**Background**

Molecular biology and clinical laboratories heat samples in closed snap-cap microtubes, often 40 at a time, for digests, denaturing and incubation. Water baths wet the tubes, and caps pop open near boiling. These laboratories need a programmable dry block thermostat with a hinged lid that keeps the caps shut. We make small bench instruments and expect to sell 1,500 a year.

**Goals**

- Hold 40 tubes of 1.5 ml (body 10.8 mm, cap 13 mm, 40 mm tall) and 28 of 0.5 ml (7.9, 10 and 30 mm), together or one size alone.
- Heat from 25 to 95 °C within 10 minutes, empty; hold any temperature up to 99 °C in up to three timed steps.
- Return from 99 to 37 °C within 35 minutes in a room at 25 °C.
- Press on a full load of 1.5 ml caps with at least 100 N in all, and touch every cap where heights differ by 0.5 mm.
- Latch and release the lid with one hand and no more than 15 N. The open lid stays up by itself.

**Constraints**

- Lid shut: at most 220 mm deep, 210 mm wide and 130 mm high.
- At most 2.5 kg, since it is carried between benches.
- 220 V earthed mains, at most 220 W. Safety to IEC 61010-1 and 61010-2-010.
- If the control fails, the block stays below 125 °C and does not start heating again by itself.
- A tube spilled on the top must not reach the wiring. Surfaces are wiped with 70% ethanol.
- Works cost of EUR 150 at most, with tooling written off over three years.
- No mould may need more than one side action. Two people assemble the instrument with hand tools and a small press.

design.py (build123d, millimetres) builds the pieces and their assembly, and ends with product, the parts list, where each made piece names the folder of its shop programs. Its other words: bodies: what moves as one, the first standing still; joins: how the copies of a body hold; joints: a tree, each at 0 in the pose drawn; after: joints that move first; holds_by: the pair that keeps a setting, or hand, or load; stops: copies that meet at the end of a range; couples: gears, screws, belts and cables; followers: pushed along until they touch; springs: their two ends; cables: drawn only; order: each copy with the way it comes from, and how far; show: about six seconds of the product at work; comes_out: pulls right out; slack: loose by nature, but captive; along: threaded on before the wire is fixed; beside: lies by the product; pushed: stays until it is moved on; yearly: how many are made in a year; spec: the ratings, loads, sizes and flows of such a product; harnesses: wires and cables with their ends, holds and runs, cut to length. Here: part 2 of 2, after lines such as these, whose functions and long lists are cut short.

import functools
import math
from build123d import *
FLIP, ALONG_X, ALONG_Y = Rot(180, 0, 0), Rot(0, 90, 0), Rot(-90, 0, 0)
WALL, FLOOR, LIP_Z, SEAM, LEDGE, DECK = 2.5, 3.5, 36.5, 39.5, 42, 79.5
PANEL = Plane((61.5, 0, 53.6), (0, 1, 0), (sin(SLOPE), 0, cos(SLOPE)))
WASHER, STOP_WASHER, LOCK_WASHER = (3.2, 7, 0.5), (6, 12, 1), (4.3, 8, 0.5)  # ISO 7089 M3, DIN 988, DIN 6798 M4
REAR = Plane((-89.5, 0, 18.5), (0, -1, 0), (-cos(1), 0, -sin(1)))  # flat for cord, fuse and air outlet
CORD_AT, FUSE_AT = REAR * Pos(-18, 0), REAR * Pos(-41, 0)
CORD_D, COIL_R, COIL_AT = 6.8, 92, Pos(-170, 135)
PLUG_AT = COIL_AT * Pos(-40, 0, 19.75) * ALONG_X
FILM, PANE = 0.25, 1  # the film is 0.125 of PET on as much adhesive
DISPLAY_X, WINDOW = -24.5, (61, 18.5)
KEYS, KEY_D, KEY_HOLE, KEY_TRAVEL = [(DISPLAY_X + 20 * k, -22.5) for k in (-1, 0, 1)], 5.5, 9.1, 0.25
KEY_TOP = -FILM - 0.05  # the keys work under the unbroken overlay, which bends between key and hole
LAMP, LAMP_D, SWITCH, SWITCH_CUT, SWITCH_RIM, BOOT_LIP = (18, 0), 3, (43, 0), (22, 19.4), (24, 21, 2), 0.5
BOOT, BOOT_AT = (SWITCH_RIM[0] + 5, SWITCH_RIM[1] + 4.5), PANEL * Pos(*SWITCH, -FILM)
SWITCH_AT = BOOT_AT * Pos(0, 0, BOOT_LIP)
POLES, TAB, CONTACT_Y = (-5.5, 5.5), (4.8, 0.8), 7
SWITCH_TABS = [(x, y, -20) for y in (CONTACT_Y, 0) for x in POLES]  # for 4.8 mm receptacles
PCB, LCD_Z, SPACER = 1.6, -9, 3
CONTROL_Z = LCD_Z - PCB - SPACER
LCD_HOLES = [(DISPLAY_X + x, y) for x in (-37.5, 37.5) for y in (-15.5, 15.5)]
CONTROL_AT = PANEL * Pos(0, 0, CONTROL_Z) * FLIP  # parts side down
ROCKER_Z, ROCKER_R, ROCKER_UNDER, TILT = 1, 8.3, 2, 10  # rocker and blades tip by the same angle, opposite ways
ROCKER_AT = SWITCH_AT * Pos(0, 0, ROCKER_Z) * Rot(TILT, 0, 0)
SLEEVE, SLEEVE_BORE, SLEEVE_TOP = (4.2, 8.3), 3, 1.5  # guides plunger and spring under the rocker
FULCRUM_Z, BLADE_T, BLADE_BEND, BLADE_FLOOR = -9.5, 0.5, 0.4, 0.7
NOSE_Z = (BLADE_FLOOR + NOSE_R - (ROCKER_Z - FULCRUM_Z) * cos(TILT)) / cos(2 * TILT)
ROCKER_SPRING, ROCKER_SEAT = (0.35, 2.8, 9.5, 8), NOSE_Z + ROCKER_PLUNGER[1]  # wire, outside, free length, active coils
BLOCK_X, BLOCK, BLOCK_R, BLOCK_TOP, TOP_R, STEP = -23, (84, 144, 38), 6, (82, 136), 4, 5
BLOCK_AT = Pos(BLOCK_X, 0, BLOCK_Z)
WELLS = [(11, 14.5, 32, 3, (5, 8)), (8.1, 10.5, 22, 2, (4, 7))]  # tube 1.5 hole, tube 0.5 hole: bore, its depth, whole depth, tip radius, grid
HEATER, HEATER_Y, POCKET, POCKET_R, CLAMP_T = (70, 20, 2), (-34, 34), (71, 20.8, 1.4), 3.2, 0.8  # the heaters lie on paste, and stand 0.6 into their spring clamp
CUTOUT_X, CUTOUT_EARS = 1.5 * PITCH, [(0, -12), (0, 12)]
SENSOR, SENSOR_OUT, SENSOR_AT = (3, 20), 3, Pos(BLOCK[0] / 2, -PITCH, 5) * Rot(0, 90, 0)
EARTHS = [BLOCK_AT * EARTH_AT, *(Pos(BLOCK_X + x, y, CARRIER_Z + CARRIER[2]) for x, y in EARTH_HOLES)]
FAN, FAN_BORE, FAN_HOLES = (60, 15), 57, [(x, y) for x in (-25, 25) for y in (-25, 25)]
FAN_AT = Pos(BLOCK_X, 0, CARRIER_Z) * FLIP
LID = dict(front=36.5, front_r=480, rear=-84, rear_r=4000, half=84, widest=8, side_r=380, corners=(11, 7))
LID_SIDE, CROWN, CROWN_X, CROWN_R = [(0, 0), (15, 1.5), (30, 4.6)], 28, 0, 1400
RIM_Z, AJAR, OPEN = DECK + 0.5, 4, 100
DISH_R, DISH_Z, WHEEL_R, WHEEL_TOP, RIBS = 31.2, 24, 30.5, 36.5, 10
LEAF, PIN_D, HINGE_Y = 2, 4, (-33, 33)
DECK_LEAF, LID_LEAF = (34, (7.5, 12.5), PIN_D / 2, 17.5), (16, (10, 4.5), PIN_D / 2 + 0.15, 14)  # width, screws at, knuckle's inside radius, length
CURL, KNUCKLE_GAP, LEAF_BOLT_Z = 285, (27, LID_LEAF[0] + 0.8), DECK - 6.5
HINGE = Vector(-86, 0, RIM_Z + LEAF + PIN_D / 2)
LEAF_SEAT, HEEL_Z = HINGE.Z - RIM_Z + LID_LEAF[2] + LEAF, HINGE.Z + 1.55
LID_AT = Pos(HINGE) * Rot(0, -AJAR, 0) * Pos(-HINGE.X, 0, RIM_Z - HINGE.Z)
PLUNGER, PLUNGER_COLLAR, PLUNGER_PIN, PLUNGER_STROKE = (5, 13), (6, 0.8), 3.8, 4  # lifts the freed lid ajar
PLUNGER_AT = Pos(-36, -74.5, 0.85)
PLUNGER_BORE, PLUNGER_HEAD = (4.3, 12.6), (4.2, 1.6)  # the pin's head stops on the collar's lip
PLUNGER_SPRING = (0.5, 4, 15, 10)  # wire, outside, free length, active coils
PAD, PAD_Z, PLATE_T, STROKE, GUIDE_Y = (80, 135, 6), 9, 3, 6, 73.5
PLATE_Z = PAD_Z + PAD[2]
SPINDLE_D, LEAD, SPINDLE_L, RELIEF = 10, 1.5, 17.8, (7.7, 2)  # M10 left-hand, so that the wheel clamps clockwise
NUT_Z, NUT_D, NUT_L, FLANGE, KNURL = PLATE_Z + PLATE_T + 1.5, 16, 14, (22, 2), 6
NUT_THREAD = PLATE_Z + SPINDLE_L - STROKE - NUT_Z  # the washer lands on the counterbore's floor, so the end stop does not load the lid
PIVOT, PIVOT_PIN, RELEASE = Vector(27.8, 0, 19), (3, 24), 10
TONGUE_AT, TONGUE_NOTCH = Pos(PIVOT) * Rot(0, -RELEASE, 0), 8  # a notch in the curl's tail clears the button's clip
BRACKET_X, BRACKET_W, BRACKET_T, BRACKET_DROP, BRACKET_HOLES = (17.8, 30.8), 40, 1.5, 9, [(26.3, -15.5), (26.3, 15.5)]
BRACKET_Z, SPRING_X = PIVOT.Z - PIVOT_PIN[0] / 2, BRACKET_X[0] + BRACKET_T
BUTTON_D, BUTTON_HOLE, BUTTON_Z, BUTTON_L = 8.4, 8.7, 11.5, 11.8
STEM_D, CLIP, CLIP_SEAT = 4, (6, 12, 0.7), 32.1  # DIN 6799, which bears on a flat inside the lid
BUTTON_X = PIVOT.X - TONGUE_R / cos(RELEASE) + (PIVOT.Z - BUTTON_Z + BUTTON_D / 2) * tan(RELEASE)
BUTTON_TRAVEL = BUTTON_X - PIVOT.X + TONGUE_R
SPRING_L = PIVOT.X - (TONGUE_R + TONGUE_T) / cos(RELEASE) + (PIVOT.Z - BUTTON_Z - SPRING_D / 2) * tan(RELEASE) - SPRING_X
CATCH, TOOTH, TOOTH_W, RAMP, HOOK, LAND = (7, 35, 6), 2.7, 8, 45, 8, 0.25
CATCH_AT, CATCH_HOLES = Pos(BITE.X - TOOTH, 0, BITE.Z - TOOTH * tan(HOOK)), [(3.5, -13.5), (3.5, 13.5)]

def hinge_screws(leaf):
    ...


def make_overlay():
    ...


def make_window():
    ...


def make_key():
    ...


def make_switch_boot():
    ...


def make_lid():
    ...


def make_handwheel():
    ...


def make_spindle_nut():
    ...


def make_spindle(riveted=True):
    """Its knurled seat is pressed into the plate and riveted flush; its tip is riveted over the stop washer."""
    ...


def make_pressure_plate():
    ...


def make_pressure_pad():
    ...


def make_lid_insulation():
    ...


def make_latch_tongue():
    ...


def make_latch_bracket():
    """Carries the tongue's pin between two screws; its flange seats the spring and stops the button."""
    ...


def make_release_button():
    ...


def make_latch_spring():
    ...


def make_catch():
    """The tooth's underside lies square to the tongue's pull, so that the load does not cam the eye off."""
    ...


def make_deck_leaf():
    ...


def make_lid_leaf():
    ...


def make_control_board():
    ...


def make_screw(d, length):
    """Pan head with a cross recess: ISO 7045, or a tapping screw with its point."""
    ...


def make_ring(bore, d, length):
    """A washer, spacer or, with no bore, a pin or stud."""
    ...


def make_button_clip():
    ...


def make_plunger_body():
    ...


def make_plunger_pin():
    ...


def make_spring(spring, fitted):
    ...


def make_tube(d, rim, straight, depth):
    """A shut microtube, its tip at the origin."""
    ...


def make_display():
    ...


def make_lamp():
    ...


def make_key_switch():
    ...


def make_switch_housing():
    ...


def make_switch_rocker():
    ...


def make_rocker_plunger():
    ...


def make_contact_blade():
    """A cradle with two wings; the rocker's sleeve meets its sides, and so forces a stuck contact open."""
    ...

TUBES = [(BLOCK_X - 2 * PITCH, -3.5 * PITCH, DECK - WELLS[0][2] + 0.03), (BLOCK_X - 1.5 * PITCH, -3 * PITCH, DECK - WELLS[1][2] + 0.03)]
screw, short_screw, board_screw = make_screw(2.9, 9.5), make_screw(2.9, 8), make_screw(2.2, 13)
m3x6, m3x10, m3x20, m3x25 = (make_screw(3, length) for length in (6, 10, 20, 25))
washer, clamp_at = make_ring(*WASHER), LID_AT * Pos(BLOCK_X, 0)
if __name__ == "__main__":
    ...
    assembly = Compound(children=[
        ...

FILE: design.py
        *[FAN_AT * Pos(*at, FAN[1] + WASHER[2]) * m3x20 for at in FAN_HOLES],  # Fan screw
        PANEL * Pos(0, 0, -FILM) * make_overlay(),  # Overlay-1
        PANEL * Pos(DISPLAY_X, 0, -FILM - PANE) * make_window(),  # Window-1
        PANEL * Pos(DISPLAY_X, 0, LCD_Z) * make_display(),  # Display-1
        CONTROL_AT * make_control_board(),  # Control board-1
        *[PANEL * Pos(*at, CONTROL_Z) * make_ring(2.7, 5, SPACER) for at in LCD_HOLES],  # Spacer
        *[PANEL * Pos(*at, CONTROL_Z - PCB) * FLIP * board_screw for at in LCD_HOLES],  # Control board screw
        PANEL * Pos(*LAMP, CONTROL_Z) * make_lamp(),  # Heat lamp-1
        *[PANEL * Pos(*at, CONTROL_Z) * make_key_switch() for at in KEYS],  # Key switch
        *[PANEL * Pos(*at, CONTROL_Z + 1) * make_ring(0, 3.5, 11) for at in KEYS],  # Key stem
        *[PANEL * Pos(at) * make_key() for at in KEYS],  # Key
        SWITCH_AT * make_switch_housing(),  # Mains switch-1
        ROCKER_AT * make_switch_rocker(),  # Rocker-1
        *[ROCKER_AT * Pos(x, 0, ROCKER_SEAT) * make_spring(ROCKER_SPRING, SLEEVE_TOP - ROCKER_SEAT) for x in POLES],  # Rocker spring
        *[ROCKER_AT * Pos(x, 0, NOSE_Z) * make_rocker_plunger() for x in POLES],  # Rocker plunger
        *[SWITCH_AT * Pos(x, 0, FULCRUM_Z) * Rot(-TILT, 0, 0) * make_contact_blade() for x in POLES],  # Contact blade
        BOOT_AT * make_switch_boot(),  # Switch boot-1
        CATCH_AT * make_catch(),  # Catch-1
        *[CATCH_AT * Pos(*at, CATCH[2]) * make_screw(2.9, 16) for at in CATCH_HOLES],  # Catch screw
        *[Pos(HINGE.X, y, HINGE.Z) * make_deck_leaf() for y in HINGE_Y],  # Deck leaf
        *[Pos(*at, LEAF_BOLT_Z) * FLIP * washer for at in hinge_screws(DECK_LEAF)],  # Deck leaf washer
        *[Pos(*at, LEAF_BOLT_Z - WASHER[2]) * FLIP * m3x10 for at in hinge_screws(DECK_LEAF)],  # Deck leaf screw
        *[Pos(HINGE.X, y - 16, HINGE.Z) * ALONG_Y * make_ring(0, PIN_D, 32) for y in HINGE_Y],  # Hinge pin
        *[LID_AT * Pos(HINGE.X, y, HINGE.Z - RIM_Z) * FLIP * make_lid_leaf() for y in HINGE_Y],  # Lid leaf
        *[LID_AT * Pos(*at, LEAF_SEAT - LEAF) * FLIP * screw for at in hinge_screws(LID_LEAF)],  # Lid leaf screw
        LID_AT * make_lid(),  # Lid-1
        LID_AT * PLUNGER_AT * make_plunger_body(),  # Plunger body-1
        LID_AT * PLUNGER_AT * make_plunger_pin(),  # Plunger pin-1
        LID_AT * PLUNGER_AT * Pos(0, 0, PLUNGER_HEAD[1]) * make_spring(PLUNGER_SPRING, PLUNGER_BORE[1] - PLUNGER_HEAD[1]),  # Plunger spring-1
        LID_AT * TONGUE_AT * ALONG_X * make_latch_tongue(),  # Latch tongue-1
        LID_AT * Pos(PIVOT) * ALONG_Y * Pos(0, 0, -PIVOT_PIN[1] / 2) * make_ring(0, *PIVOT_PIN),  # Latch pin-1
        LID_AT * Pos(0, 0, BRACKET_Z) * make_latch_bracket(),  # Latch bracket-1
        *[LID_AT * Pos(*at, BRACKET_Z - BRACKET_T) * FLIP * screw for at in BRACKET_HOLES],  # Tongue screw
        LID_AT * Pos(SPRING_X, 0, BUTTON_Z) * ALONG_X * make_latch_spring(),  # Latch spring-1
        LID_AT * Pos(BUTTON_X, 0, BUTTON_Z) * ALONG_X * make_release_button(),  # Release button-1
        LID_AT * Pos(CLIP_SEAT - CLIP[2], 0, BUTTON_Z) * ALONG_X * make_button_clip(),  # Button clip-1
        clamp_at * make_handwheel(),  # Handwheel-1
        clamp_at * Pos(0, 0, NUT_Z) * make_spindle_nut(),  # Spindle nut-1
        clamp_at * Pos(0, 0, PLATE_Z) * make_spindle(),  # Spindle-1
        clamp_at * Pos(0, 0, PLATE_Z) * make_pressure_plate(),  # Pressure plate-1
        clamp_at * Pos(0, 0, PAD_Z) * make_pressure_pad(),  # Pressure pad-1
        clamp_at * Pos(0, 0, PLATE_Z + PLATE_T) * make_lid_insulation(),  # Lid insulation-1
        clamp_at * Pos(0, 0, PLATE_Z + SPINDLE_L) * make_ring(*STOP_WASHER),  # Stop washer-1
        Pos(TUBES[0]) * make_tube(10.8, 13, *WELLS[0][1:3]),  # Large tube-1
        Pos(TUBES[1]) * make_tube(7.9, 10, *WELLS[1][1:3]),  # Small tube-1
    ])


def copies(name, count):
    return [f"{name}-{k + 1}" for k in range(count)]


def made(material, finish, *names, **more):
    return {name: {"folder": name.lower().replace(" ", "_"), "material": material, "finish": finish, **more} for name in names}


def unit(bought, material, finish, grams, **more):
    return {"bought": bought, "material": material, "finish": finish, "grams": grams, **more}


def spring_data(wire, d, free, coils):
    """The stainless spring that comes inside a bought unit."""
    rate = 70000 * wire**4 / (8 * (d - wire) ** 3 * coils)
    return f"spring {wire} x {d} x {free}, free length {free}, {coils} active coils, {rate:.2f} N/mm"


def at(place, *point):
    """A point of a place, in the product's frame."""
    return list((place * Pos(*point)).position)


def way(place, *direction):
    return list(Vector(at(place, *direction)) - Vector(at(place, 0, 0, 0)))


def put(names, side, travel=40):
    return {"put": [names] if isinstance(names, str) else names, "from": side, "travel": travel}


def end(copy, by, place, out, *pins):
    """Where wires meet a bought unit."""
    return {"on": copy, "by": by, "at": at(place, *(sum(v) / len(pins) for v in zip(*pins))), "out": way(place, *out),
            "pins": {str(k): at(place, *pin) for k, pin in enumerate(pins, 1)}}


def earth_ring(k, out):
    place, screw = EARTHS[k - 1], f"Earth screw-{k}"
    return end(screw, "ring M4", place, out, (0, 0, LOCK_WASHER[2])) | {"row": way(place, 0, 0, 1), "after": screw}  # the ring lies between washer and head


def socket(board, ref):
    return {"board": f"{board} board-1", "ref": ref}


ABOVE, BELOW, FRONT, BEHIND = [0, 0, 1], [0, 0, -1], [1, 0, 0], [-1, 0, 0]
FACE, BACK, LID_UP, LID_DOWN = way(PANEL, *ABOVE), way(PANEL, *BELOW), way(LID_AT, *ABOVE), way(LID_AT, *BELOW)
GREY, BLACK = "#a4a8b0 plastic", "black plastic"
FAN_UNIT = "axial fan 60 x 60 x 15, 5 V 1 W, 28 m3/h"
SWITCH_UNIT = f"green double-pole mains rocker switch with lamp, snap-in 24 x 21, 6 A 250 V, 3 N; in each pole a {spring_data(*ROCKER_SPRING)}"
KEY_UNIT = "tactile switch 6 x 6 x 12, through-hole, 2.6 N"
PLUNGER_UNIT = f"press-in spring plunger 5 x 13 with collar, stainless, stroke 4, 5 to 10 N; with its {spring_data(*PLUNGER_SPRING)}"
SWING, SHUT = OPEN - AJAR, -AJAR - math.degrees((RIM_Z - DECK) / (LID["front"] - HINGE.X))
WOUND = 360 * STROKE / LEAD
LIVE, NEUTRAL, EARTH = "0.75 mm2 brown", "0.75 mm2 blue", "0.75 mm2 green-yellow"
HOT_LEAD, HOT_EARTH = "AWG22 silicone white", "0.75 mm2 silicone green-yellow"
COIL = [at(COIL_AT * Rot(0, 0, -a), 0, a / 45 - COIL_R, CORD_D / 2 + 0.2) for a in range(0, 901, 30)]

product = {
    "name": "Programmable dry block thermostat",
    "yearly": 1500,
    "pieces": {
        **made("PC-ABS V0", GREY, "Lower shell", "Upper shell", "Lid", "Handwheel"),
        **made("ABS", BLACK, "Key"),
        **made("acetal (POM)", BLACK, "Release button"),
        **made("PPS-GF40", BLACK, "Standoff"),
        **made("PET", "#73787c plastic", "Overlay"),
        **made("PC", "clear", "Window"),
        **made("silicone", "clear", "Switch boot"),
        **made("foam", "black foam", "Block collar", "Pressure pad"),  # closed-cell silicone sponge for 200 C, 25 kPa at a quarter squeezed
        **made("foam", "dark grey foam", "Lid insulation", "Heat shield"),  # melamine foam V0 for 180 C
        **made("aluminium 6061-T6", "black anodised aluminium", "Block"),
        **made("aluminium 5052-H32", "aluminium", "Pressure plate"),
        **made("brass C360", "brass", "Spindle nut", threads=[{"male": False, "d": SPINDLE_D, "pitch": LEAD, "left": True, "from": [0, 0, 0], "to": [0, 0, NUT_THREAD]}]),
        **made("stainless steel 304", "stainless steel", "Spindle", set=True,
               threads=[{"male": True, "d": SPINDLE_D, "pitch": LEAD, "left": True, "from": [0, 0, NUT_Z - PLATE_Z + RELIEF[1]], "to": [0, 0, SPINDLE_L]}]),
        **made("stainless spring steel 301", "stainless steel", "Heater clamp", flexible=True),
        **made("stainless steel 304", "stainless steel", "Catch", "Latch tongue", "Latch bracket", "Latch spring", "Deck leaf", "Lid leaf"),
        **made("galvanised steel DX51D", "zinc steel", "Carrier"),
        **made("FR4", "green circuit board", "Power board", "Control board"),
        **{f"{name} screw": {"bought": "TAPPING 2.9x9.5"} for name in ("Case", "Tongue", "Lid leaf")},
        **{f"{name} screw": {"bought": "ISO7045 M3x6"} for name in ("Clamp", "Cutout", "Carrier")},  # all M3 screws have a dry locking patch, which does not craze the shells
        **{f"{name} washer": {"bought": "ISO7089 M3"} for name in ("Fan", "Deck leaf")},
        "Power board screw": {"bought": "TAPPING 2.9x8"},
        "Catch screw": {"bought": "TAPPING 2.9x16", "material": "stainless steel 304", "finish": "stainless steel"},
        "Deck leaf screw": {"bought": "ISO7045 M3x10"},
        "Control board screw": {"bought": "TAPPING 2.2x13"},
        "Fan screw": {"bought": "ISO7045 M3x20"},
        "Block screw": {"bought": "ISO7045 M3x25", "material": "stainless steel 304", "finish": "stainless steel"},  # stainless keeps the block's heat off fan and shell
        "Earth screw": {"bought": "ISO7045 M4x8"},
        "Hinge pin": {"bought": "ISO2338 4x32"},
        "Latch pin": {"bought": "ISO2338 3x24", "material": "stainless steel 303", "finish": "stainless steel"},
        "Button clip": {"bought": "DIN6799 6"},
        "Foot": {"bought": "FOOT 12x3.5"},
        "Earth washer": unit("toothed lock washer DIN6798 M4", "steel", "zinc steel", 0.2),
        "Stop washer": unit("shim washer DIN988 6 x 12 x 1, stainless", "stainless steel 304", "stainless steel", 0.7),
        "Plunger body": unit(PLUNGER_UNIT, "stainless steel 303", "stainless steel", 0.7),
        "Plunger pin": unit(PLUNGER_UNIT, "pom", BLACK, 0.1),
        "Plunger spring": unit(PLUNGER_UNIT, "stainless spring steel 301", "stainless steel", 0.2),
        "Spacer": unit("round spacer M2.5 x 3, bore 2.7, outside 5, nylon", "nylon", "white plastic", 0.05),
        "Heater": unit("alumina ceramic heating plate 70 x 20 x 2, 220 V 95 W, with leads", "ceramic", "white ceramic", 11),
        "Thermal cutout": unit("bimetal thermal cut-out, manual reset, opens at 110 C, 250 V 10 A, with leads", "phenolic", BLACK, 6),
        "Sensor": unit("Pt1000 temperature sensor 3 x 20, with leads", "stainless steel 304", "stainless steel", 1),
        "Fan frame": unit(FAN_UNIT, "pbt", BLACK, 24),
        "Fan rotor": unit(FAN_UNIT, "pbt", BLACK, 17),
        "Display": unit("graphic LCD module 122 x 32 dots, 80 x 36, serial, 5 V, with pin header", "glass", "#62675a plastic", 30),
        "Heat lamp": unit("red LED, 3 mm, long leads, 2 V 10 mA", "epoxy", "#a01818 plastic", 0.2),
        "Key switch": unit(KEY_UNIT, "pa6", BLACK, 0.25),
        "Key stem": unit(KEY_UNIT, "pom", BLACK, 0.15),
        "Mains switch": unit(SWITCH_UNIT, "pa66", BLACK, 6),
        "Rocker": unit(SWITCH_UNIT, "pc", "#0a7a5a plastic", 2),
        "Rocker spring": unit(SWITCH_UNIT, "stainless spring steel 301", "stainless steel", 0.06),
        "Rocker plunger": unit(SWITCH_UNIT, "pa66", "white plastic", 0.03),
        "Contact blade": unit(SWITCH_UNIT, "brass", "silver", 0.35),
        "Cord bush": unit("strain relief bushing, hole 12 x 10.8, round cord 6.8", "pa6", BLACK, 1.4),
        "Fuse holder": unit("snap-in panel fuse holder 5 x 20 with fuse T 1.6 A, 250 V", "pa6", BLACK, 6),
        "Mains plug": unit("earthed mains plug moulded on its cord 3 x 0.75 mm2, 10 A 250 V", "pvc", BLACK, 140),
        "Large tube": unit("microtube 1.5 ml", "PP", "clear", 1, prop=True),
        "Small tube": unit("microtube 0.5 ml", "PP", "clear", 0.5, prop=True),
    },
    "bodies": {
        "case": ["Lower shell-1"],
        "lid": ["Lid-1", "Latch pin-1", "Latch bracket-1", "Latch spring-1", "Plunger body-1", "Plunger spring-1", *copies("Tongue screw", 2), *copies("Lid leaf", 2),
                *copies("Lid leaf screw", 4)],
        "tongue": ["Latch tongue-1"],
        "button": ["Release button-1", "Button clip-1"],
        "plunger": ["Plunger pin-1"],
        "wheel": ["Handwheel-1", "Spindle nut-1"],
        "pad": ["Pressure plate-1", "Spindle-1", "Pressure pad-1", "Lid insulation-1", "Stop washer-1"],
        "rocker": ["Rocker-1", *copies("Rocker spring", 2)],
        **{f"rocker plunger {k}": [f"Rocker plunger-{k}"] for k in (1, 2)},
        **{f"blade {k}": [f"Contact blade-{k}"] for k in (1, 2)},
        "rotor": ["Fan rotor-1"],
        **{f"key {k}": [f"Key-{k}", f"Key stem-{k}"] for k in (1, 2, 3)},
        "large tube": ["Large tube-1"],
        "small tube": ["Small tube-1"],
    },
    "joins": [
        *[[foot, "Lower shell-1", "glue"] for foot in copies("Foot", 4)],
        ["Cord bush-1", "Lower shell-1", "snap"],
        ["Fuse holder-1", "Lower shell-1", "snap"],
        ["Mains switch-1", "Upper shell-1", "snap"],
        ["Overlay-1", "Upper shell-1", "glue"],
        ["Window-1", "Overlay-1", "glue"],
        ["Sensor-1", "Block-1", "glue"],  # potted in heat-conducting epoxy
        *[[part, "Control board-1", "solder"] for part in ("Display-1", "Heat lamp-1", *copies("Key switch", 3))],  # their pins pass through the board
        *[[f"Hinge pin-{k}", f"Deck leaf-{k}", "crimp"] for k in (1, 2)],  # the outer knuckles are pinched shut on the pin before the hinge is fitted
        ["Spindle nut-1", "Handwheel-1", "press"],  # on a knurl, which is drawn plain
        ["Spindle-1", "Pressure plate-1", "stake"],  # the seat's knurl is drawn plain
        ["Spindle-1", "Stop washer-1", "stake"],
        ["Plunger body-1", "Lid-1", "press"],
        ["Block collar-1", "Block-1", "glue"],  # silicone adhesive
        ["Heat shield-1", "Block-1", "glue"],  # silicone adhesive
        ["Pressure pad-1", "Pressure plate-1", "glue"],  # silicone adhesive
        ["Lid insulation-1", "Pressure plate-1", "glue"],
    ],
    "joints": [
        {"name": "lid", "type": "hinge", "on": "case", "moves": "lid", "at": list(HINGE), "axis": [0, -1, 0], "range": [SHUT, SWING],
         "holds_by": ["Latch tongue-1", "Catch-1"]},  # ajar, the lid rests on its plunger; open, it leans on its stop
        {"name": "latch", "type": "hinge", "on": "lid", "moves": "tongue", "at": at(LID_AT, *PIVOT), "axis": [0, 1, 0], "range": [0, RELEASE]},
        {"name": "button", "type": "slide", "on": "lid", "moves": "button", "at": at(LID_AT, CLIP_SEAT, 0, BUTTON_Z), "axis": way(LID_AT, *BEHIND), "range": [0, BUTTON_TRAVEL]},
        {"name": "plunger", "type": "slide", "on": "lid", "moves": "plunger", "at": at(LID_AT * PLUNGER_AT, 0, 0, 0), "axis": LID_UP, "range": [0, PLUNGER_STROKE]},
        {"name": "wheel", "type": "hinge", "on": "lid", "moves": "wheel", "at": at(LID_AT, BLOCK_X, 0, DISH_Z), "axis": LID_DOWN, "range": [0, WOUND]},
        {"name": "pad", "type": "slide", "on": "lid", "moves": "pad", "at": at(LID_AT, BLOCK_X, 0, NUT_Z), "axis": LID_UP, "range": [-STROKE, 0]},
        {"name": "rocker", "type": "hinge", "on": "case", "moves": "rocker", "at": at(ROCKER_AT, 0, 0, 0), "axis": [0, -1, 0], "range": [0, 2 * TILT],
         "holds_by": ["Rocker plunger-1", "Contact blade-1"]},
        *[{"name": f"rocker plunger {k}", "type": "slide", "on": "rocker", "moves": f"rocker plunger {k}", "at": at(ROCKER_AT, x, 0, ROCKER_SEAT),
           "axis": way(ROCKER_AT, *ABOVE), "range": [0, 0.6]} for k, x in enumerate(POLES, 1)],
        *[{"name": f"blade {k}", "type": "hinge", "on": "case", "moves": f"blade {k}", "at": at(SWITCH_AT, x, 0, FULCRUM_Z),
           "axis": [0, 1, 0], "range": [0, 2 * TILT]} for k, x in enumerate(POLES, 1)],
        {"name": "fan", "type": "hinge", "on": "case", "moves": "rotor", "at": at(FAN_AT, 0, 0, 6), "axis": ABOVE},
        # a key only rests on its stem, and moves with it
        *[{"name": f"key {k}", "type": "slide", "on": "case", "moves": f"key {k}", "at": at(PANEL, *key, 0), "axis": BACK, "range": [0, KEY_TRAVEL],
           "holds_by": [f"Key stem-{k}", f"Key switch-{k}"]} for k, key in enumerate(KEYS, 1)],
        *[{"name": name, "type": "slide", "on": "case", "moves": name, "at": tip, "axis": ABOVE, "range": [0, 40], "comes_out": True, "after": {"lid": SWING}}
          for name, tip in zip(("large tube", "small tube"), TUBES)],
    ],
    "springs": [{"copy": "Latch spring-1", "from": ["lid", at(LID_AT, SPRING_X, 0, BUTTON_Z)], "to": ["tongue", at(LID_AT, SPRING_X + SPRING_L, 0, BUTTON_Z)]},
                {"copy": "Plunger spring-1", "from": ["lid", at(LID_AT * PLUNGER_AT, 0, 0, PLUNGER_BORE[1])], "to": ["plunger", at(LID_AT * PLUNGER_AT, 0, 0, PLUNGER_HEAD[1])]},
                *[{"copy": f"Rocker spring-{k}", "from": ["rocker", at(ROCKER_AT, x, 0, SLEEVE_TOP)], "to": [f"rocker plunger {k}", at(ROCKER_AT, x, 0, ROCKER_SEAT)]}
                  for k, x in enumerate(POLES, 1)]],
    "followers": [{"joint": "latch", "between": ["Latch tongue-1", "Release button-1", "Catch-1"], "toward": -1},
                  {"joint": "plunger", "between": ["Plunger pin-1", "Upper shell-1"], "toward": -1},
                  *[{"joint": f"blade {k}", "between": [f"Contact blade-{k}", "Rocker-1"], "pushed": True} for k in (1, 2)],
                  *[{"joint": f"rocker plunger {k}", "between": [f"Rocker plunger-{k}", f"Contact blade-{k}"], "toward": -1} for k in (1, 2)]],
    "couples": [{"follows": "pad", "drive": "wheel", "ratio": -LEAD / 360, "left": True, "between": ["Spindle-1", "Spindle nut-1"]}],
    "stops": [
        {"joint": "lid", "at": SWING, "between": ["Lid-1", "Upper shell-1"]},
        {"joint": "lid", "at": SHUT, "between": ["Lid-1", "Upper shell-1"]},
        {"joint": "pad", "at": 0, "between": ["Spindle-1", "Spindle nut-1"]},
        {"joint": "pad", "at": -STROKE, "between": ["Stop washer-1", "Spindle nut-1"]},
        {"joint": "button", "at": 0, "between": ["Button clip-1", "Lid-1"]},
        {"joint": "button", "at": BUTTON_TRAVEL, "between": ["Release button-1", "Latch bracket-1"]},
        *[{"joint": "rocker", "at": angle, "between": ["Rocker-1", "Mains switch-1"]} for angle in (0, 2 * TILT)],
    ],
    "order": [
        {"group": "block", "steps": [
            {"put": ["Block-1"]}, put(copies("Heater", 2), BELOW), put("Heater clamp-1", BELOW), put(copies("Clamp screw", 3), BELOW),
            put("Thermal cutout-1", BELOW), put(copies("Cutout screw", 2), BELOW), put("Sensor-1", FRONT), put(copies("Standoff", 4), BELOW),
            put("Carrier-1", BELOW), put(copies("Block screw", 4), BELOW), put(["Fan frame-1", "Fan rotor-1"], BELOW),
            put(copies("Fan washer", 4), BELOW), put(copies("Fan screw", 4), BELOW), put("Heat shield-1", FRONT)]},
        {"group": "controls", "steps": [
            {"put": ["Control board-1"]}, *[put([f"Key switch-{k}", f"Key stem-{k}"], FACE) for k in (1, 2, 3)], put("Heat lamp-1", FACE),
            put(copies("Spacer", 4), FACE), put("Display-1", FACE), put(copies("Key", 3), FACE)]},
        *[{"group": f"hinge {k}", "steps": [{"put": [f"Deck leaf-{k}"]}, put(f"Lid leaf-{k}", ABOVE), put(f"Hinge pin-{k}", [0, 1, 0])]} for k in (1, 2)],
        {"group": "cover", "steps": [
            {"put": ["Lid-1"]}, put(["Plunger body-1", "Plunger pin-1", "Plunger spring-1"], LID_DOWN),
            {"group": "tongue", "steps": [{"put": ["Latch tongue-1"]}, put("Latch pin-1", [0, 1, 0])]}, put("@tongue", LID_DOWN),
            put("Latch bracket-1", LID_DOWN), put(copies("Tongue screw", 2), LID_DOWN), put("Latch spring-1", LID_DOWN),
            put("Release button-1", way(LID_AT, *FRONT)), {"put": ["Button clip-1"], "path": [[0, -16, 0], way(LID_AT, 0, 0, -30)]},
            {"group": "plate", "steps": [{"put": ["Pressure plate-1"]}, put("Spindle-1", LID_UP), put("Spindle nut-1", LID_UP), put("Stop washer-1", LID_UP), put("Lid insulation-1", LID_UP)]},
            put("@plate", LID_DOWN), put("Handwheel-1", LID_UP), put("Pressure pad-1", LID_DOWN),  # the bare plate rests on the anvil while the wheel is pressed on
            put("@hinge 1", LID_DOWN), put("@hinge 2", LID_DOWN), put(copies("Lid leaf screw", 4), LID_DOWN)]},
        {"group": "top", "steps": [
            {"put": ["Upper shell-1"]}, put("Window-1", FACE), put("Overlay-1", FACE),
            {"group": "switch", "steps": [{"put": ["Mains switch-1", "Rocker-1", *copies("Rocker spring", 2), *copies("Rocker plunger", 2), *copies("Contact blade", 2)]},
                                          put("Switch boot-1", FACE)]}, put("@switch", FACE),
            put("Catch-1", ABOVE), put(copies("Catch screw", 2), ABOVE), put("@controls", BACK, 50), put(copies("Control board screw", 4), BACK),
            put("@cover", ABOVE), put(copies("Deck leaf washer", 4), BELOW, 50), put(copies("Deck leaf screw", 4), BELOW, 50)]},
        {"put": ["Lower shell-1"]}, put(["Cord bush-1", "Fuse holder-1"], way(REAR, *ABOVE)), put("Mains plug-1", ABOVE),  # the bush goes in closed round the cord
        put("Power board-1", ABOVE, 60), put(copies("Power board screw", 4), ABOVE, 60),
        put("@block", ABOVE, 70), put(copies("Carrier screw", 4), BELOW),
        *[put(f"Earth {name}-{k}", side, 60) for k, side in enumerate((BEHIND, ABOVE, ABOVE), 1) for name in ("washer", "screw")],
        put(["Large tube-1", "Small tube-1"], ABOVE),  # the user loads them under the open lid
        put("Block collar-1", ABOVE), put("@top", ABOVE, 70), put(copies("Case screw", 4), BELOW, 80), put(copies("Foot", 4), BELOW),
    ],
    "harnesses": [
        {"name": "Mains", "after": "Mains plug-1",
         "ends": {"plug": end("Mains plug-1", "mould", PLUG_AT, ABOVE, (0, 0, 62)),
                  "strip": {"by": "strip", "at": at(CORD_AT, 0, 0, -14), "along": way(CORD_AT, *BELOW)},
                  "fuse_in": end("Fuse holder-1", "solder", FUSE_AT, FRONT, (4.4, 0, -27)),
                  "fuse_out": end("Fuse holder-1", "solder", FUSE_AT, BELOW, (-4, 0, -29)),
                  "earth": earth_ring(2, (0, -1, 0)),
                  "switch": end("Mains switch-1", "spade 4.8", SWITCH_AT, BELOW, *SWITCH_TABS[:2]) | {"keyed": "red receptacles on the supply side"}},
         "holds": {"bush": {"by": "Cord bush-1", "at": at(CORD_AT, 0, 0, -1.5), "along": way(CORD_AT, *BELOW)},
                   "floor": {"by": "tape", "on": "Lower shell-1", "at": [12, 42, FLOOR + WALL + 2.3], "along": FRONT},
                   "slack": {"by": "tape", "on": "Lower shell-1", "at": [-66, -36, FLOOR + WALL + 1.2], "along": [0, -1, 0]}},
         "runs": [["plug", 1550, at(COIL_AT, 45, 35, 9), *COIL[::-1], "bush", 12.5, "strip"], {"via": ["strip", 25, "fuse_in"], "cover": "shrink"},
                  ["strip", 72, [-60, 0, 12], "slack", 120, [-60, -66, 10], [-52, -78, 24], [-64, -62, 30], "earth"],
                  ["strip", 100, [-58, 33, 9], [-30, 38, 8], "floor"], ["fuse_out", 75, "floor"], ["floor", 140, [34, 48, 9], [30, 68, 10], [42, 66, 22], "switch"]],
         "cables": [{"kind": "3x0.75 mains cord", "d": CORD_D, "from": "plug", "to": "strip",
                     "cores": [["L", "1", "1", "brown", 0.9], ["N", "2", "2", "blue", 0.9], ["PE", "3", "3", "green-yellow", 0]]}],
         "wires": [["L", "strip.1", "fuse_in.1", LIVE, 0.9], ["L_FUSED", "fuse_out.1", "switch.2", LIVE, 0.9], ["N", "strip.2", "switch.1", NEUTRAL, 0.9],
                   ["PE", "strip.3", "earth.1", EARTH]]},
        {"name": "Bond", "after": "Earth screw-3", "ends": {"carrier": earth_ring(3, (0, 1, 0)), "block": earth_ring(1, (0, 1, 0))},
         "runs": [["carrier", 55, [-72, 22, 40], "block"]], "wires": [["PE", "carrier.1", "block.1", HOT_EARTH]]},
        {"name": "Switched", "after": "Power board screw-4",
         "ends": {"switch": end("Mains switch-1", "spade 4.8", SWITCH_AT, BELOW, *SWITCH_TABS[2:]) | {"keyed": "clear receptacles on the load side"}, "board": socket("Power", "J1")},
         "runs": [["board", 130, [48, 42, 10], [56, 60, 9], [76, 52, 10], "switch"]],
         "wires": [["N_ON", "switch.1", "board.1", NEUTRAL, 0.9], ["L_ON", "switch.2", "board.2", LIVE, 0.9]]},
        {"name": "Heating", "after": "Power board screw-4",
         "ends": {"board": socket("Power", "J2"), "cutout": end("Thermal cutout-1", "lead", BLOCK_AT * Pos(CUTOUT_X, 0), FRONT, (7.2, 2, -7), (7.2, -2, -7)),
                  **{name: end(f"Heater-{k + 1}", "lead", BLOCK_AT * Pos(28, HEATER_Y[k], POCKET[2] - HEATER[2]), (0.7, 0, -0.7), (0, 2, 0), (0, -2, 0))
                     for k, name in enumerate(("left", "right"))}},
         "runs": [["board", 60, [14, 16, 22], [15, 12, 33], "cutout"], ["board", 76, [16, -26, 12], [17, -38, 24], "left"], ["board", 79, [16, 20, 12], [17, 37, 24], "right"]],
         "wires": [["L_ON", "board.1", "cutout.1", HOT_LEAD, 0.9], ["L_SAFE", "board.2", "cutout.2", HOT_LEAD, 0.9],
                   *[[net, f"board.{k + 2}", f"{side}.{k}", HOT_LEAD, 0.45] for side in ("left", "right") for k, net in ((1, "L_SAFE"), (2, "LOAD"))]]},
        {"name": "Fan", "after": "Carrier screw-4",
         "ends": {"board": socket("Power", "J3"), "fan": end("Fan frame-1", "lead", FAN_AT, FRONT, (FAN[0] / 2, 21, 3), (FAN[0] / 2, 19.5, 3))},
         "runs": [{"via": ["fan", 60, [22, -26, 20], "board"], "cover": "sleeve"}],
         "wires": [["+5V", "board.1", "fan.1", "AWG26 red", 0.2], ["FAN_LOW", "board.2", "fan.2", "AWG26 black", 0.2]]},

        {"name": "Link", "after": "Power board screw-4",
         "ends": {"power": socket("Power", "J4"), "control": socket("Control", "J1")},
         "runs": [["power", 130, [38, -66, 34], [30, -76, 24], [46, -76, 24], [52, -58, 35], "control"]],
         "wires": [[net, f"power.{k}", f"control.{k}", f"AWG26 {colour}", 0.1]
                   for k, (net, colour) in enumerate((("HEAT", "yellow"), ("FAN", "white"), ("GND", "black"), ("+5V", "red")), 1)]},
        {"name": "Sensor", "after": "Carrier screw-4",
         "ends": {"board": socket("Control", "J2"), "sensor": end("Sensor-1", "lead", BLOCK_AT * SENSOR_AT, ABOVE, (0, 0.5, SENSOR_OUT), (0, -0.5, SENSOR_OUT))},
         "runs": [["sensor", 150, [29, -40, 40], [27, -74, 34], [30, -78, 50], [31, -62, 46], "board"]],
         "wires": [["SENSE", "sensor.1", "board.1", "AWG28 PTFE white"], ["GND", "sensor.2", "board.2", "AWG28 PTFE red"]]},
    ],
    "spec": {
        "volts": 220, "watts": 195, "grams": 2000, "range_c": [20, 99], "hot": {"Heater-1": 110, "Heater-2": 110},  # the range starts at the room's temperature
        "mates": [["Block-1", "tube 1.5 hole"], ["Block-1", "tube 0.5 hole"]],
        "wetted": ["Large tube-1", "Small tube-1"], "meets": ["water", "ethanol"],
        "work": [{"drive": "wheel", "by": "finger", "out": "pad", "travel": STROKE, "newtons": 120}],
        "acts": [
            {"act": "press the lid release", "joint": "button", "from": 0, "to": BUTTON_TRAVEL, "grip": "Release button-1", "at": at(LID_AT, BUTTON_X + BUTTON_L, 0, BUTTON_Z),
             "hold": "Upper shell-1", "by": ["Latch spring-1"], "curve": [[0, 5.5], [BUTTON_TRAVEL, 7.5]], "source": "worked"},  # with the pad wound up
            {"act": "swing the lid open", "joint": "lid", "from": 0, "to": SWING, "grip": "Lid-1", "at": at(LID_AT, LID["front"] - 2, 25, 0),
             "hold": "Upper shell-1", "by": [], "curve": [[0, 1.4], [40, 0.8], [72, 0], [SWING, -0.6]], "source": "worked"},
            {"act": "tube from hole", "joint": "large tube", "from": 0, "to": 40, "grip": "Large tube-1", "at": [*TUBES[0][:2], DECK + 7],
             "hold": "Upper shell-1", "by": [], "curve": [[0, 0.02], [40, 0.01]], "source": "worked"},
            {"act": "lid latch", "joint": "lid", "from": 0, "to": SHUT, "grip": "Lid-1", "at": at(LID_AT, 25, 0, CROWN - 0.2),
             "hold": "Upper shell-1", "by": ["Latch spring-1", ["Latch tongue-1", "Catch-1"], "Plunger spring-1", ["Plunger pin-1", "Upper shell-1"]],
             "curve": [[0, 1], [-0.3, 5.9], [-2, 5.8], [-2.1, 2.1], [SHUT, 3]], "source": "worked"},
            {"act": "screw the pad down", "joint": "wheel", "from": 0, "to": WOUND, "grip": "Handwheel-1", "at": at(LID_AT, BLOCK_X, 0, WHEEL_TOP - 3),
             "hold": "Upper shell-1", "by": [["Pressure pad-1", "Large tube-1"], "thread friction"], "curve": [[0, 10], [430, 10], [WOUND, 400]], "source": "worked"},
            {"act": "switch on", "joint": "rocker", "from": 0, "to": 2 * TILT, "grip": "Rocker-1", "at": at(SWITCH_AT, 0, 6, 5.7),
             "hold": "Upper shell-1", "by": [*copies("Rocker spring", 2), *[[f"Rocker plunger-{k}", f"Contact blade-{k}"] for k in (1, 2)]],
             "curve": [[0, 3.3], [8, 3], [12, -0.5], [2 * TILT, -1.3]], "source": "worked"},
            {"act": "key press", "joint": "key 2", "from": 0, "to": KEY_TRAVEL, "grip": "Key-2", "at": at(PANEL, *KEYS[1], KEY_TOP),
             "hold": "Upper shell-1", "by": ["dome of the bought switch", "bending of the overlay"], "curve": [[0, 0.1], [0.15, 3.3], [0.2, 2.7], [KEY_TRAVEL, 4.5]], "source": "worked"},
        ],
    },
    "beside": ["Mains plug-1"],
    "show": [
        {"move": {"lid": SWING}, "seconds": 1},
        {"move": {"large tube": 40, "small tube": 40}, "seconds": 0.4},
        {"move": {"large tube": 0, "small tube": 0}, "seconds": 0.4},
        {"move": {"lid": 0}, "seconds": 1},
        {"move": {"lid": SHUT}, "seconds": 0.5},
        {"move": {"wheel": 960}, "seconds": 1.2},
        {"move": {"rocker": 2 * TILT}, "seconds": 0.2},
        {"move": {"key 2": KEY_TRAVEL}, "seconds": 0.2},
        {"move": {"key 2": 0}, "seconds": 0.2},
        {"light": True, "seconds": 0.6},
        {"move": {"fan": 1080}, "seconds": 0.6, "steady": True},
    ],
}
